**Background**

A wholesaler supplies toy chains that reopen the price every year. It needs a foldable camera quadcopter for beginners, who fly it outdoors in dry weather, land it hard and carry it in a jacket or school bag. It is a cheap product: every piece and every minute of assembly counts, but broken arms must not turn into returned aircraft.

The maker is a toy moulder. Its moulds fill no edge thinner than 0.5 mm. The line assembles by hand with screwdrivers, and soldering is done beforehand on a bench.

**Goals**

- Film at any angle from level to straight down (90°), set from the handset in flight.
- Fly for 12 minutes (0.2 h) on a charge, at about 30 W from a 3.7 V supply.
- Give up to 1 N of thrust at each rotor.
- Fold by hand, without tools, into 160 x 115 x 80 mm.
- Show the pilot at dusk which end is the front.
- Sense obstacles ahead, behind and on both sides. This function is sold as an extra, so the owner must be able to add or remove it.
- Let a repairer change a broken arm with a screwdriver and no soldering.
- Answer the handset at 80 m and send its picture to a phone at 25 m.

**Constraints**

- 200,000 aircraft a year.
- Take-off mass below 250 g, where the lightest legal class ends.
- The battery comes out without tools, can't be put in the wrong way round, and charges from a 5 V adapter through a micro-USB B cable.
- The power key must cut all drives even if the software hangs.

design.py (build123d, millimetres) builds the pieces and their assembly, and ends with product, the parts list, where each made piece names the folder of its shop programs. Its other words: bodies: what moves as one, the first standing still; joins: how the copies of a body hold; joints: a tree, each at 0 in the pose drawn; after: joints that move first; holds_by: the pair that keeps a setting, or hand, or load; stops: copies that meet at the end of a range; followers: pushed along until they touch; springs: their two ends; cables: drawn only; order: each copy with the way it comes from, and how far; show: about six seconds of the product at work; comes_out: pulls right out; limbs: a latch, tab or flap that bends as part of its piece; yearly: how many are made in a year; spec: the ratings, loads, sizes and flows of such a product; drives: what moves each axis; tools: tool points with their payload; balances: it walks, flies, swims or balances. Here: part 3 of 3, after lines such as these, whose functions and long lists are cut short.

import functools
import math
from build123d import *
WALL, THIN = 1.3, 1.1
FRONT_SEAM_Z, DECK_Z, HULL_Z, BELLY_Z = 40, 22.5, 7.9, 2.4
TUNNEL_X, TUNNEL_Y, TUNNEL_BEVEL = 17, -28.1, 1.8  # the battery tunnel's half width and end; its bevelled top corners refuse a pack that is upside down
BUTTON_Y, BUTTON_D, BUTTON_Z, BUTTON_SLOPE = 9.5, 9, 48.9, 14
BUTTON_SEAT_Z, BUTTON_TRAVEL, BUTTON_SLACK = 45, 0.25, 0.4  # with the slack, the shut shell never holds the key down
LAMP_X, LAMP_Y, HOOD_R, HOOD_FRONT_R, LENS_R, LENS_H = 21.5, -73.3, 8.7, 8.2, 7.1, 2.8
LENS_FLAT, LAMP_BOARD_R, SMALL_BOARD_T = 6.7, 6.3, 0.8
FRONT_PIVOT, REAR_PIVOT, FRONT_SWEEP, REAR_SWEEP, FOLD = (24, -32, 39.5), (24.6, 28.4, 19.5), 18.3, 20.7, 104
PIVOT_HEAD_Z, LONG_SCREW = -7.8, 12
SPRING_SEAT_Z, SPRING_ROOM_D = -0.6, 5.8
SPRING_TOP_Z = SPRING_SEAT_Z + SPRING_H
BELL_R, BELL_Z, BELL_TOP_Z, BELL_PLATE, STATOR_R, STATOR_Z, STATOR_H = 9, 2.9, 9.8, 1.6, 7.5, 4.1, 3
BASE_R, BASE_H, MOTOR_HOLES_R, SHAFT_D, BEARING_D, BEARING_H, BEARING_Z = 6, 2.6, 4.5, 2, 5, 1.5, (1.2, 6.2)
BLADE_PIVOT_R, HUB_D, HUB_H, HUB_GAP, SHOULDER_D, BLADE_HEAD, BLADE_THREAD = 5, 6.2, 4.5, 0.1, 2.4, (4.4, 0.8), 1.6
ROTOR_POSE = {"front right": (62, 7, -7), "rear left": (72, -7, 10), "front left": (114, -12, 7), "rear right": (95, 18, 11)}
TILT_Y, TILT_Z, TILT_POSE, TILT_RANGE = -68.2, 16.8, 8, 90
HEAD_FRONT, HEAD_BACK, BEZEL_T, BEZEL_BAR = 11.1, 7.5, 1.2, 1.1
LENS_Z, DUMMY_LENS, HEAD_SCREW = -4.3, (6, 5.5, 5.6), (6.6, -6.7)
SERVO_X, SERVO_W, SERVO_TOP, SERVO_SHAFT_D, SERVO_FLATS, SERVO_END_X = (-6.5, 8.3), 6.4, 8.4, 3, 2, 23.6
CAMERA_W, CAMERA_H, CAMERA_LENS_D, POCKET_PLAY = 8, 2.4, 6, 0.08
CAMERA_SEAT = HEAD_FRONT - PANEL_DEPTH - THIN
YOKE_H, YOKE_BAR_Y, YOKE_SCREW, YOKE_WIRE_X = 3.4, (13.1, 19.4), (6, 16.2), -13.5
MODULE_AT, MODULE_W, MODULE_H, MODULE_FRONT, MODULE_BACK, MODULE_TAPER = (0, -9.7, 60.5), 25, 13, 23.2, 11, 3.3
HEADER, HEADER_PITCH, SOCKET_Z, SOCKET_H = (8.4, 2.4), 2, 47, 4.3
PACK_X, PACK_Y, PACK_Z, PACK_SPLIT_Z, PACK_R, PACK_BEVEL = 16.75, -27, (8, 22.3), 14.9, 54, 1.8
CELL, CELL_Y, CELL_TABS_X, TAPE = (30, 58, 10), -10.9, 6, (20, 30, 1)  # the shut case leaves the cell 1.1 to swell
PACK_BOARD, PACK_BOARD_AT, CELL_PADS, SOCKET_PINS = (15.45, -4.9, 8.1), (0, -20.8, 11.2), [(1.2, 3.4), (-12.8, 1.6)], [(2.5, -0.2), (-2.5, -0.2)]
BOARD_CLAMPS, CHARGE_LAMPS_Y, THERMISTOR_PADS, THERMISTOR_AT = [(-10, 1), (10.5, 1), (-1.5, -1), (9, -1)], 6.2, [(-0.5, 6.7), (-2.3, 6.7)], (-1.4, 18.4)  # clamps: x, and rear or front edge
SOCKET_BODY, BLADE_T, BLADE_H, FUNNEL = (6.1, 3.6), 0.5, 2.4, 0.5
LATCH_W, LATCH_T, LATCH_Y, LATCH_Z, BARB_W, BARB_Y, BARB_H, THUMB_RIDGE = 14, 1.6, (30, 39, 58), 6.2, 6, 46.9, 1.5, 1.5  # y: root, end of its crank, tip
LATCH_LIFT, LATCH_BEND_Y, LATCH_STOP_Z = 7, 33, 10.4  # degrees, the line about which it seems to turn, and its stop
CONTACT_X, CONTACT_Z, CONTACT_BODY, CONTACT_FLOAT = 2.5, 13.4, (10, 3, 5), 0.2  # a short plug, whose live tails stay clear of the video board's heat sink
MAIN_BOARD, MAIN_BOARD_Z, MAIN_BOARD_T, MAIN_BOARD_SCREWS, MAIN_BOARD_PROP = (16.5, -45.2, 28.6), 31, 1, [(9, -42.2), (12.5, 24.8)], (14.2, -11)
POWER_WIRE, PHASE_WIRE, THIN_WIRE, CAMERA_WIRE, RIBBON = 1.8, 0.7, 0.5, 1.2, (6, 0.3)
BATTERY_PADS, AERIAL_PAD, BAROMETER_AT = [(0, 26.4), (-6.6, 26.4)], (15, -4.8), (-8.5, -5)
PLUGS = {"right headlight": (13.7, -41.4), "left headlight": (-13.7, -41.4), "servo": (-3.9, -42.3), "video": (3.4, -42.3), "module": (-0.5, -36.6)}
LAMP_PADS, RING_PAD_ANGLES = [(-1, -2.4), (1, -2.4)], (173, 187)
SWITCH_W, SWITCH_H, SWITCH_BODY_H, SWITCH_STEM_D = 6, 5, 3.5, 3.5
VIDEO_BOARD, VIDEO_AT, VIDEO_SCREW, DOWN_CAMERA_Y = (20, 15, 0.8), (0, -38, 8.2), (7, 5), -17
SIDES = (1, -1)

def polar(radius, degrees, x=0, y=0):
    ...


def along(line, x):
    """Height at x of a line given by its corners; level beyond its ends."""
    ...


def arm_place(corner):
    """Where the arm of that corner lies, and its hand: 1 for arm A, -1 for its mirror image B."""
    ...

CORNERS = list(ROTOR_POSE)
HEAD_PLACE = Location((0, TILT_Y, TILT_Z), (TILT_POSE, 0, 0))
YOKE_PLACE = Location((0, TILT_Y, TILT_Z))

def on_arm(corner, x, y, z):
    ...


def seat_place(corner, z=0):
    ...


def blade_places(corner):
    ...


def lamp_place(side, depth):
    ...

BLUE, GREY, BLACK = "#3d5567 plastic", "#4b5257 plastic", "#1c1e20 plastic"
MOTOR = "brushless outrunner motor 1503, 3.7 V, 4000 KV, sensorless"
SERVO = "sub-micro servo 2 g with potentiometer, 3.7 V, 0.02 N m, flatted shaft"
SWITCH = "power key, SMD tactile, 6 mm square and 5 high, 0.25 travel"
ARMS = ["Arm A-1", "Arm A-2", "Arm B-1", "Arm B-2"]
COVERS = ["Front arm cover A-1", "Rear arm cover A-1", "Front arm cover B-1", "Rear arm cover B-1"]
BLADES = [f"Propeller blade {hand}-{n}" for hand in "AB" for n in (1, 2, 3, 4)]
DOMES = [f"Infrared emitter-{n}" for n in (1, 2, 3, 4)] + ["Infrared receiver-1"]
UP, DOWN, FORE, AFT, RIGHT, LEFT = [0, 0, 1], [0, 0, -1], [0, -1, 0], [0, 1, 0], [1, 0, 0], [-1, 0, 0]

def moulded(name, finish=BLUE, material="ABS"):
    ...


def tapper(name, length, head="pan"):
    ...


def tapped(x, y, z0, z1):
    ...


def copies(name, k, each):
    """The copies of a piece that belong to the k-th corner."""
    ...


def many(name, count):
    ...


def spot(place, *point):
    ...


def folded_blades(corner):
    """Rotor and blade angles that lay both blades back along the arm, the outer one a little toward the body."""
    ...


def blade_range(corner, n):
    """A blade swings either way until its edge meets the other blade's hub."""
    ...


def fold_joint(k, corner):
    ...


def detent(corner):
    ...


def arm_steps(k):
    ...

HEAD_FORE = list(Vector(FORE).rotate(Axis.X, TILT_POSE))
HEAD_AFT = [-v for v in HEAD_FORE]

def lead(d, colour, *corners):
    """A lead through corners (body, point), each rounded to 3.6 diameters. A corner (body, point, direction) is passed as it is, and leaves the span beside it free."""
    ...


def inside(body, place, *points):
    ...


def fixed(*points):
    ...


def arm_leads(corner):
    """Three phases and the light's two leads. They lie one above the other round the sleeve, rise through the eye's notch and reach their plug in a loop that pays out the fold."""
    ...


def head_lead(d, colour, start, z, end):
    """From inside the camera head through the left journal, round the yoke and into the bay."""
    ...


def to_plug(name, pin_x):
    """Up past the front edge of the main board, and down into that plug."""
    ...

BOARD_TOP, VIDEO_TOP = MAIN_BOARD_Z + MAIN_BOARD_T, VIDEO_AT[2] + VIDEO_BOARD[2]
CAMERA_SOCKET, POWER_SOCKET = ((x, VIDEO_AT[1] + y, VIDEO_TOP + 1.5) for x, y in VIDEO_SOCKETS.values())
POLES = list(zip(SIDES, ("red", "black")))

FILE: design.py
# Rails
#   PACK  the cell through its protection and the two-blade plug: 3.7 V (3.0 to 4.2), 6 A in hover, 16 A at full throttle, 20 A while speeding up; the protection opens from 28 A;
#         feeds only the main switch and the power key's latch, which draws 7 microamps
#   VBAT  PACK through the main switch, four MOSFETs; feeds the four bridges, their controllers and the three rails below
#   VAUX  VBAT through a 0.75 A resettable fuse: 0.4 A; feeds servo, video board and obstacle module
#   VLED  VBAT through a 0.35 A resettable fuse: 0.18 A; feeds all lights, so that a lead chafed in a hinge takes nothing else with it
#   +3V0  regulator on VBAT: 3.0 V, 0.1 A; feeds flight controller, radio, inertial sensor and barometer
#   VBUS  the pack's micro-USB socket: 5 V; charges the cell at 1.8 A from a 2 A adapter, and backs off to what a weaker port gives; thermistor on the cell, red and green lamp
# Loads
#   Each motor       its own sensorless bridge, 2.7 A lasting, 4 A at full throttle and 4.8 A while speeding up, of which a phase carries 0.8; three 28 AWG phases
#                    through its arm to pins 1 to 3 of the arm's plug, 3 A a pin; no brake or encoder; its controller cuts a stalled motor
#   Motor lights     low-side MOSFET, 4 x 30 mA; two leads through each arm to pins 4 and 5 of its plug
#   Headlights       low-side MOSFET, 2 x 28 mA; two leads to a plug each, red on pin 1
#   Tilt servo       timer output, its own driver and potentiometer; three leads through the left journal to a plug
#   Cameras          the front one by a round four-core USB lead through the left journal, the downward one by a ribbon, to the video board,
#                    which has power and a serial line from four leads and a plug
#   Obstacle module  its own controller, one input of the flight controller behind a divider; header, socket and four leads to pins 2 to 5 of a five-way plug,
#                    which doesn't go into the video board's four-way socket beside it
#   Stop             the power key works the main switch through its latch, with no firmware between, and so cuts all drives; the handset's stop ends their pulses by command
CABLES = [
    *[wire for corner in CORNERS for wire in arm_leads(corner)],
    *[lead(1.3, colour, ("battery", (s * CELL_TABS_X, CELL_Y, 17.6)), *inside("battery", Location(PACK_BOARD_AT), (x, y, 17.6 - PACK_BOARD_AT[2]), (x, y, SMALL_BOARD_T))) for (s, colour), (x, y) in zip(POLES, CELL_PADS)],
    *[lead(0.4, "black", ("battery", (x, CELL_Y - 0.8, THERMISTOR_AT[1])), *inside("battery", Location(PACK_BOARD_AT), (x, y, THERMISTOR_AT[1] - PACK_BOARD_AT[2]), (x, y, SMALL_BOARD_T))) for x, y in THERMISTOR_PADS],
    # The battery contacts hang on the main board by these two leads, which are soldered on the bench; they pass down through the deck, and have the slack to reach their notch from below
    *[lead(POWER_WIRE, colour, *fixed((s * CONTACT_X, TUNNEL_Y - CONTACT_BODY[1] - 1.2, CONTACT_Z + BLADE_H / 2), (s * CONTACT_X, TUNNEL_Y - CONTACT_BODY[1] - 1.2, DECK_Z + 4.5)),
           ("body", (s * CONTACT_X, -20, DECK_Z + 4.5), AFT), ("body", (x, y - 6.2, MAIN_BOARD_Z - 6.2), AFT), ("body", (x, y - 1.8, MAIN_BOARD_Z - 4.4), [0, 1, 1]), ("body", (x, y, MAIN_BOARD_Z), UP))
      for (s, colour), (x, y) in zip(POLES, BATTERY_PADS)],
    *[lead(THIN_WIRE, colour, *inside("body", lamp_place(s, LENS_H + 1), (x, y, 0), (x, y, -3), (x / 2, -1.2, -7), (x / 2 - 2 * s, -1.2, -12)),
           *fixed(*[(plug[0], plug[1] - s * x / 2, z) for z in (BOARD_TOP + 9, BOARD_TOP)]))
      for s, plug in zip(SIDES, (PLUGS["right headlight"], PLUGS["left headlight"])) for (x, y), colour in zip(LAMP_PADS, ("black", "red"))],
    *[head_lead(THIN_WIRE, colour, [(SERVO_X[0], 0, z)], z, [(YOKE_WIRE_X + 3.6, -43.5, TILT_Z + z), *[(PLUGS["servo"][0] + k, -43.5, up) for up in (TILT_Z + z, DECK_Z + 2)], *to_plug("servo", k)])
      for k, z, colour in zip((-1, 0, 1), (1.2, 0.7, 0.2), ("red", "black", "orange"))],
    # The loops in the camera, video and module leads let the belly cover and the upper shell come off far enough to unplug them
    head_lead(CAMERA_WIRE, "black", [(0, CAMERA_H - CAMERA_SEAT + CAMERA_WIRE / 2, -1.5), (-7, -6.8, -1.5), (-13, 0, -0.7)], -0.7,
              [*[(YOKE_WIRE_X + 3.6, CAMERA_SOCKET[1], z) for z in (TILT_Z - 0.7, DECK_Z + 5)], (*CAMERA_SOCKET[:2], DECK_Z + 5), CAMERA_SOCKET]),
    lead(RIBBON[1], "brown", *fixed((0, DOWN_CAMERA_Y - CAMERA_W / 2, 6.9), (0, -23, 6.9), (0, -25, 4.6), (0, -27, 4.6), (0, -29.5, VIDEO_AT[2] - 0.7), (0, VIDEO_AT[1] + 6.5, VIDEO_AT[2] - 0.7))),
    *[lead(THIN_WIRE, colour, *fixed(*[(POWER_SOCKET[0], POWER_SOCKET[1] + k, z) for z in (POWER_SOCKET[2], DECK_Z + 2.2 - 0.3 * k)], (-6.5 + 0.6 * k, -18, DECK_Z + 2.2), (-6.5 + 0.6 * k, -18, DECK_Z + 6.4),
                                     (-6.5 + 0.6 * k, -28, DECK_Z + 6.4), (PLUGS["video"][0] + k, -36, DECK_Z + 6.4), *to_plug("video", k)))
      for k, colour in zip((-1.5, -0.5, 0.5, 1.5), ("red", "black", "yellow", "white"))],
    *[lead(THIN_WIRE, colour, *fixed(*[(k * HEADER_PITCH, MODULE_AT[1], z) for z in (SOCKET_Z - 1.5, 37)], (k, -15, 37), (k, -15, 46), *[(PLUGS["module"][0] + way, PLUGS["module"][1], z) for z in (46, BOARD_TOP)]))
      for k, way, colour in zip((-1.5, -0.5, 0.5, 1.5), (-1, 0, 1, 2), ("black", "red", "white", "black"))],
    # Quarter-wave aerials, 31 long: the receiver's under the roof, the video board's on the belly
    lead(0.6, "white", *fixed((*AERIAL_PAD, BOARD_TOP), (*AERIAL_PAD, 47), (AERIAL_PAD[0], -21, 48.6))),
    lead(0.6, "white", *fixed((-9.6, -37, VIDEO_AT[2]), (-9.6, -37, BELLY_Z + WALL + 0.3), (-9.6, -9, BELLY_Z + WALL + 0.3))),
]


def flying(turns):
    """Arms A carry the clockwise rotors; spinning throws the blades out straight."""
    return {**{f"{c} rotor": -arm_place(c)[1] * 360 * turns for c in CORNERS}, **{f"{c} blade {n + 1}": -ROTOR_POSE[c][1 + n] for c in CORNERS for n in (0, 1)}}


def stowed(turns):
    angles = {name: angle for c in CORNERS for name, angle in folded_blades(c).items()}
    return {name: angle + flying(turns)[name] * name.endswith("rotor") for name, angle in angles.items()}


SHOW = [
    {"move": {"power button": BUTTON_TRAVEL}, "seconds": 0.2},
    {"move": {"power button": 0}, "seconds": 0.2},
    {"light": True, "seconds": 0.4},
    {"move": {**flying(4), "camera tilt": TILT_RANGE - TILT_POSE}, "seconds": 1.6, "steady": True},
    {"move": {**flying(8), "camera tilt": 0}, "seconds": 1.6, "steady": True},
    {"move": stowed(8), "seconds": 0.7},
    {"move": {"rear left fold": FOLD, "rear right fold": FOLD}, "seconds": 0.8},
    {"move": {"front left fold": FOLD, "front right fold": FOLD}, "seconds": 0.8},
]

product = {
    "name": "Folding brushless camera quadcopter drone",
    "yearly": 200000,
    "balances": True,
    "pieces": {
        **moulded("Lower shell"), **moulded("Upper shell"), **moulded("Belly cover"), **moulded("Nose"), **moulded("Power button"),
        **moulded("Headlight lens", "clear", "PC"), **moulded("Motor light diffuser", "clear", "PC"),
        **moulded("Arm A"), **moulded("Arm B"), **moulded("Front arm cover A"), **moulded("Front arm cover B"), **moulded("Rear arm cover A"), **moulded("Rear arm cover B"),
        **moulded("Propeller blade A", BLACK, "PA6"), **moulded("Propeller blade B", BLACK, "PA6"),
        **moulded("Upper yoke"), **moulded("Lower yoke"), **moulded("Camera front"), **moulded("Camera back"), **moulded("Camera bezel", "#c9ced2 plastic"), **moulded("Dummy lens", BLACK),
        **moulded("Module front", GREY), **moulded("Module back", GREY), **moulded("Battery tray"), **moulded("Battery lid"),
        "Hinge spring": {"folder": "hinge_spring", "material": "spring steel", "finish": "steel"},
        "Main board": {"folder": "main_board", "material": "FR4", "finish": "blue plastic"},
        "Obstacle board": {"folder": "obstacle_board", "material": "FR4", "finish": "green plastic"},
        "Battery board": {"folder": "battery_board", "material": "FR4", "finish": "green plastic"},
        "Headlight board": {"folder": "headlight_board", "material": "FR4", "finish": "white plastic"},
        "Motor light board": {"folder": "motor_light_board", "material": "FR4", "finish": "white plastic"},
        "Motor stator": {"bought": MOTOR, "material": "steel", "finish": "dark grey paint", "grams": 3.3, "threads": [tapped(*polar(MOTOR_HOLES_R, a), 0, BASE_H) for a in (0, 120, 240)]},
        "Motor winding": {"bought": MOTOR, "material": "copper", "finish": "copper", "grams": 1.3},
        "Motor bearing": {"bought": MOTOR, "material": "steel", "finish": "steel", "grams": 0.15},
        "Motor bell": {"bought": MOTOR, "material": "steel", "finish": "nickel", "grams": 4.1, "threads": [tapped(s * BLADE_PIVOT_R, 0, BELL_TOP_Z, BELL_TOP_Z - BELL_PLATE) for s in SIDES]},
        "Tilt servo": {"bought": SERVO, "finish": "black plastic", "grams": 1.8},
        "Tilt servo shaft": {"bought": SERVO, "material": "acetal (POM)", "finish": "white plastic", "grams": 0.2},
        "Front camera": {"bought": "USB camera module 1080p, 120 degree lens, 3.3 V, with round four-core lead 1.2 mm and plug", "finish": "black plastic", "grams": 0.6},
        "Downward camera": {"bought": "optical flow camera module, 2.8 V, with ribbon", "finish": "black plastic", "grams": 0.6},
        "Video board": {"bought": "Wi-Fi video transmitter module for two cameras, 3.7 V 1 W", "finish": "green plastic", "grams": 2},
        "Video heat sink": {"bought": "self-adhesive heat sink 10 x 10 x 10", "material": "aluminium 6063-T6", "finish": "aluminium", "grams": 1},
        "Power switch": {"bought": SWITCH, "finish": "black plastic", "grams": 0.2},
        "Power switch stem": {"bought": SWITCH, "finish": "black plastic", "grams": 0.05},
        "Infrared emitter": {"bought": "infrared LED 4.8 mm, short dome, 940 nm, 1.4 V 100 mA, legs at 2.54", "finish": "black plastic", "grams": 0.2},
        "Infrared receiver": {"bought": "infrared receiver 38 kHz with gain control and daylight filter, 4.8 mm dome, three legs, 2.7 to 5.5 V", "finish": "black plastic", "grams": 0.2},
        "Module header": {"bought": "board connector, raised pin header 1 x 4, 2.0 mm pitch, 1 A", "finish": "black plastic", "grams": 0.25},
        "Module socket": {"bought": "board connector, pin socket 1 x 4, 2.0 mm pitch, 1 A", "finish": "black plastic", "grams": 0.2},
        "Battery contacts": {"bought": "two-blade battery plug, 5 mm pitch, 20 A", "finish": "black plastic", "grams": 0.8},
        "Battery socket": {"bought": "two-blade battery socket with funnels, 5 mm pitch, 20 A", "finish": "black plastic", "grams": 0.6},
        "Lithium cell": {"bought": "lithium polymer pouch cell 103058, 3.7 V 1.8 Ah, 15C", "finish": "aluminium", "grams": 38},
        "Barometer foam": {"bought": "self-adhesive open-cell foam pad 4 x 4 x 3", "material": "foam", "finish": "black rubber", "grams": 0.01},
        "Cell thermistor": {"bought": "NTC thermistor 100k, film type with leads", "finish": "black plastic", "grams": 0.03},
        "Cell tape": {"bought": "double-sided foam tape 20 x 30 x 1", "material": "foam", "finish": "black rubber", "grams": 0.1},
        "Blade screw": {"bought": "shoulder screw M1.6, shoulder 2.4 x 3.9, cross recess, thread lock", "material": "steel", "finish": "nickel",
                        "threads": [{"male": True, "d": 1.6, "pitch": 0.35, "from": [0, 0, 0], "to": [0, 0, -BLADE_THREAD]}]},
        "Motor screw": {"bought": "pan head screw M1.6 x 4, cross recess, nylon locking patch", "material": "steel", "finish": "nickel",  # to ISO 7045; a liquid lock would craze the arm
                        "threads": [{"male": True, "d": 1.6, "pitch": 0.35, "from": [0, 0, 0], "to": [0, 0, -4]}]},
        **tapper("Arm cover screw", 5, "countersunk"), **tapper("Pivot screw", LONG_SCREW), **tapper("Yoke screw", LONG_SCREW),
        **tapper("Shell screw", 5), **tapper("Belly screw", 5), **tapper("Nose screw", 5), **tapper("Main board screw", 5),
        **tapper("Video board screw", 5), **tapper("Cheek screw", 5), **tapper("Camera screw", 5),
    },
    "bodies": {
        "body": ["Lower shell-1"],
        **{f"{c} arm": [ARMS[k], COVERS[k], *[f"Motor {part}-{k + 1}" for part in ("light board", "light diffuser", "stator", "winding")],
                        *copies("Motor bearing", k, 2), *copies("Motor screw", k, 3), *copies("Arm cover screw", k, 3)] for k, c in enumerate(CORNERS)},
        **{f"{c} bell": [f"Motor bell-{k + 1}", *copies("Blade screw", k, 2)] for k, c in enumerate(CORNERS)},
        **{f"{c} propeller blade {n + 1}": [BLADES[2 * k + n]] for k, c in enumerate(CORNERS) for n in (0, 1)},
        "camera": ["Camera front-1", "Camera back-1", "Camera bezel-1", *many("Dummy lens", 2), *many("Camera screw", 2), "Front camera-1", "Tilt servo-1"],
        "battery": ["Battery tray-1", "Battery lid-1", "Battery board-1", "Battery socket-1", "Cell tape-1", "Lithium cell-1", "Cell thermistor-1"],
        "button": ["Power button-1"],
        "switch stem": ["Power switch stem-1"],
    },
    "joins": [
        *[[lens, "Nose-1", "glue"] for lens in many("Headlight lens", 2)],
        *[[board, "Nose-1", "glue"] for board in many("Headlight board", 2)],
        *[[f"Motor light board-{k + 1}", arm, "glue"] for k, arm in enumerate(ARMS)],
        ["Power switch-1", "Main board-1", "solder"], ["Barometer foam-1", "Main board-1", "glue"], ["Video heat sink-1", "Video board-1", "glue"],
        ["Downward camera-1", "Belly cover-1", "glue"], ["Module socket-1", "Upper shell-1", "glue"],
        ["Camera bezel-1", "Camera front-1", "glue"], ["Front camera-1", "Camera front-1", "glue"],
        *[[lens, "Camera front-1", "glue"] for lens in many("Dummy lens", 2)],
        ["Module header-1", "Obstacle board-1", "solder"], ["Module header-1", "Module back-1", "glue"], ["Module front-1", "Module back-1", "glue"],
        ["Module header-1", "Module socket-1", "press"],  # plugged in by hand, and held by the socket's spring contacts
        *[[dome, "Obstacle board-1", "solder"] for dome in DOMES],
        ["Battery lid-1", "Battery tray-1", "weld"], ["Battery socket-1", "Battery board-1", "solder"],
        ["Cell tape-1", "Battery tray-1", "glue"], ["Lithium cell-1", "Cell tape-1", "glue"], ["Cell thermistor-1", "Lithium cell-1", "glue"],
    ],
    "joints": [
        *[fold_joint(k, c) for k, c in enumerate(CORNERS)],
        *[{"name": f"{c} rotor", "type": "hinge", "on": f"{c} arm", "moves": f"{c} bell", "at": spot(seat_place(c, BELL_TOP_Z)), "axis": UP} for c in CORNERS],
        *[{"name": f"{c} blade {n + 1}", "type": "hinge", "on": f"{c} bell", "moves": f"{c} propeller blade {n + 1}", "at": spot(place), "axis": UP,
           "range": blade_range(c, n), "holds_by": "load"}
          for c in CORNERS for n, place in enumerate(blade_places(c))],
        {"name": "camera tilt", "type": "hinge", "on": "body", "moves": "camera", "at": spot(YOKE_PLACE), "axis": RIGHT, "range": [-TILT_POSE, TILT_RANGE - TILT_POSE]},
        {"name": "battery", "type": "slide", "on": "body", "moves": "battery", "at": [0, 0, PACK_SPLIT_Z], "axis": AFT, "range": [0, 80], "comes_out": True,
         "after": {"battery latch": LATCH_LIFT}, "holds_by": ["battery latch", "Belly cover-1"]},
        # The button rests on the key, whose own spring lifts it when the finger lets go
        {"name": "power button", "type": "slide", "on": "body", "moves": "button", "at": [0, BUTTON_Y, BUTTON_SEAT_Z], "axis": DOWN, "range": [-BUTTON_SLACK, BUTTON_TRAVEL], "holds_by": "hand"},
        {"name": "power switch", "type": "slide", "on": "body", "moves": "switch stem", "at": [0, BUTTON_Y, MAIN_BOARD_Z + SWITCH_H], "axis": DOWN, "range": [0, BUTTON_TRAVEL],
         "holds_by": ["Power switch-1", "Power switch stem-1"]},
    ],
    "limbs": [
        *[detent(c) for c in CORNERS],
        {"name": "battery latch", "of": "Battery tray-1", "box": [[-LATCH_W / 2 - 0.3, LATCH_BEND_Y, LATCH_Z - 2], [LATCH_W / 2 + 0.3, LATCH_Y[2] + 1, PACK_Z[0] + LATCH_T]],
         "at": [0, LATCH_BEND_Y, along([(LATCH_Y[0], PACK_Z[0]), (LATCH_Y[1], LATCH_Z)], LATCH_BEND_Y) + LATCH_T / 2], "axis": RIGHT, "range": [0, LATCH_LIFT]},
    ],
    "followers": [
        *[{"joint": f"{c} detent", "between": [f"{c} detent", ARMS[k]], "toward": -1} for k, c in enumerate(CORNERS)],
        {"joint": "power switch", "between": ["Power switch stem-1", "Power button-1"], "toward": -1},
    ],
    "stops": [{"joint": f"{c} fold", "at": at, "between": [ARMS[k], "Lower shell-1"]} for k, c in enumerate(CORNERS) for at in (0, FOLD)]
             + [{"joint": f"{c} blade {n + 1}", "at": at, "between": [BLADES[2 * k + n], BLADES[2 * k + 1 - n]]} for k, c in enumerate(CORNERS) for n in (0, 1) for at in blade_range(c, n)],
    "springs": [{"copy": f"Hinge spring-{k + 1}", "from": [f"{c} arm", spot(on_arm(c, 0, 0, SPRING_SEAT_Z))], "to": ["body", spot(on_arm(c, 0, 0, SPRING_TOP_Z))]} for k, c in enumerate(CORNERS)],
    "drives": [
        *[{"joint": f"{c} rotor", "by": [f"Motor stator-{k + 1}", f"Motor bell-{k + 1}"], "rated": 0.006, "peak": 0.011, "speed": 63000} for k, c in enumerate(CORNERS)],
        {"joint": "camera tilt", "by": ["Tilt servo shaft-1", "Tilt servo-1"], "rated": 0.01, "peak": 0.02, "speed": 60},
    ],
    "tools": [{"on": "Front camera-1", "at": spot(HEAD_PLACE, 0, -HEAD_FRONT, LENS_Z), "payload_kg": 0}],
    "cables": CABLES,
    "order": [
        {"put": ["Lower shell-1"]},

        {"group": "nose", "steps": [{"put": ["Nose-1"]}, {"put": many("Headlight board", 2), "from": FORE, "travel": 10}, {"put": many("Headlight lens", 2), "from": FORE, "travel": 10}]},
        {"put": ["@nose"], "from": FORE, "travel": 20},
        {"put": many("Nose screw", 2), "from": AFT, "travel": 8},
        *[step for k in (1, 3, 0, 2) for step in arm_steps(k)],
        {"put": many("Hinge spring", 4), "from": UP, "travel": 30},
        {"group": "gimbal", "steps": [
            {"put": ["Lower yoke-1"]},
            {"group": "head", "steps": [
                {"put": ["Camera front-1"]}, {"put": ["Front camera-1"], "from": HEAD_AFT, "travel": 20}, {"put": many("Dummy lens", 2), "from": HEAD_FORE, "travel": 10},
                {"put": ["Camera bezel-1"], "from": HEAD_FORE, "travel": 10},
                {"group": "head back", "steps": [{"put": ["Camera back-1"]}, {"put": ["Tilt servo-1", "Tilt servo shaft-1"], "from": HEAD_FORE, "travel": 15}]},
                {"put": ["@head back"], "from": HEAD_AFT, "travel": 15}, {"put": many("Camera screw", 2), "from": HEAD_AFT, "travel": 15}]},
            {"put": ["@head"], "from": UP, "travel": 25},
            {"put": ["Upper yoke-1"], "from": UP, "travel": 25},
            {"put": many("Cheek screw", 2), "from": UP, "travel": 15}]},
        {"put": ["@gimbal"], "from": DOWN, "travel": 35},
        {"put": many("Yoke screw", 2), "from": DOWN, "travel": 20},
        {"group": "board", "steps": [{"put": ["Main board-1"]}, {"put": ["Power switch-1", "Power switch stem-1", "Barometer foam-1"], "from": UP, "travel": 10}]},
        {"put": ["@board"], "from": UP, "travel": 30},
        {"put": many("Main board screw", 4), "from": UP, "travel": 25},
        {"put": ["Battery contacts-1"], "from": DOWN, "travel": 20},
        {"group": "top", "steps": [{"put": ["Upper shell-1"]}, {"put": ["Module socket-1"], "from": UP, "travel": 12}, {"put": ["Power button-1"], "from": DOWN, "travel": 30}]},
        {"put": ["@top"], "from": UP, "travel": 35},
        {"put": many("Shell screw", 4) + many("Pivot screw", 4), "from": DOWN, "travel": 40},
        {"group": "belly", "steps": [{"put": ["Belly cover-1"]}, {"put": ["Downward camera-1", "Video board-1"], "from": UP, "travel": 12}, {"put": many("Video board screw", 2) + ["Video heat sink-1"], "from": UP, "travel": 12}]},
        {"put": ["@belly"], "from": DOWN, "travel": 20},
        {"put": many("Belly screw", 4), "from": DOWN, "travel": 25},
        {"put": BLADES, "from": UP, "travel": 10},
        {"put": many("Blade screw", 8), "from": UP, "travel": 12},
        {"group": "module", "steps": [
            {"put": ["Module back-1"]},
            {"group": "module board", "steps": [{"put": ["Obstacle board-1"]}, {"put": ["Module header-1"], "from": DOWN, "travel": 5}, {"put": DOMES, "from": UP, "travel": 8}]},
            {"put": ["@module board"], "from": FORE, "travel": 15},
            {"put": ["Module front-1"], "from": FORE, "travel": 25}]},
        {"put": ["@module"], "from": UP, "travel": 12},
        # Socket, cell and thermistor are soldered to the battery board on the bench
        {"group": "pack", "steps": [
            {"put": ["Battery tray-1"]},
            {"group": "pack board", "steps": [{"put": ["Battery board-1"]}, {"put": ["Battery socket-1"], "from": UP, "travel": 6}]},
            {"group": "cell", "steps": [{"put": ["Lithium cell-1"]}, {"put": ["Cell thermistor-1"], "from": FORE, "travel": 5}]},
            *[{"put": [piece], "from": UP, "travel": 14} for piece in ("@pack board", "Cell tape-1", "@cell", "Battery lid-1")]]},
        {"put": ["@pack"], "from": AFT, "travel": 85},
    ],
    "show": SHOW,
    "spec": {"grams": 166, "volts": 3.7, "watts": 30, "run_hours": 0.2, "size": [None, None, 68.6],
             "loads": [{"on": bell, "newtons": 1, "way": UP} for bell in many("Motor bell", 4)]},
}
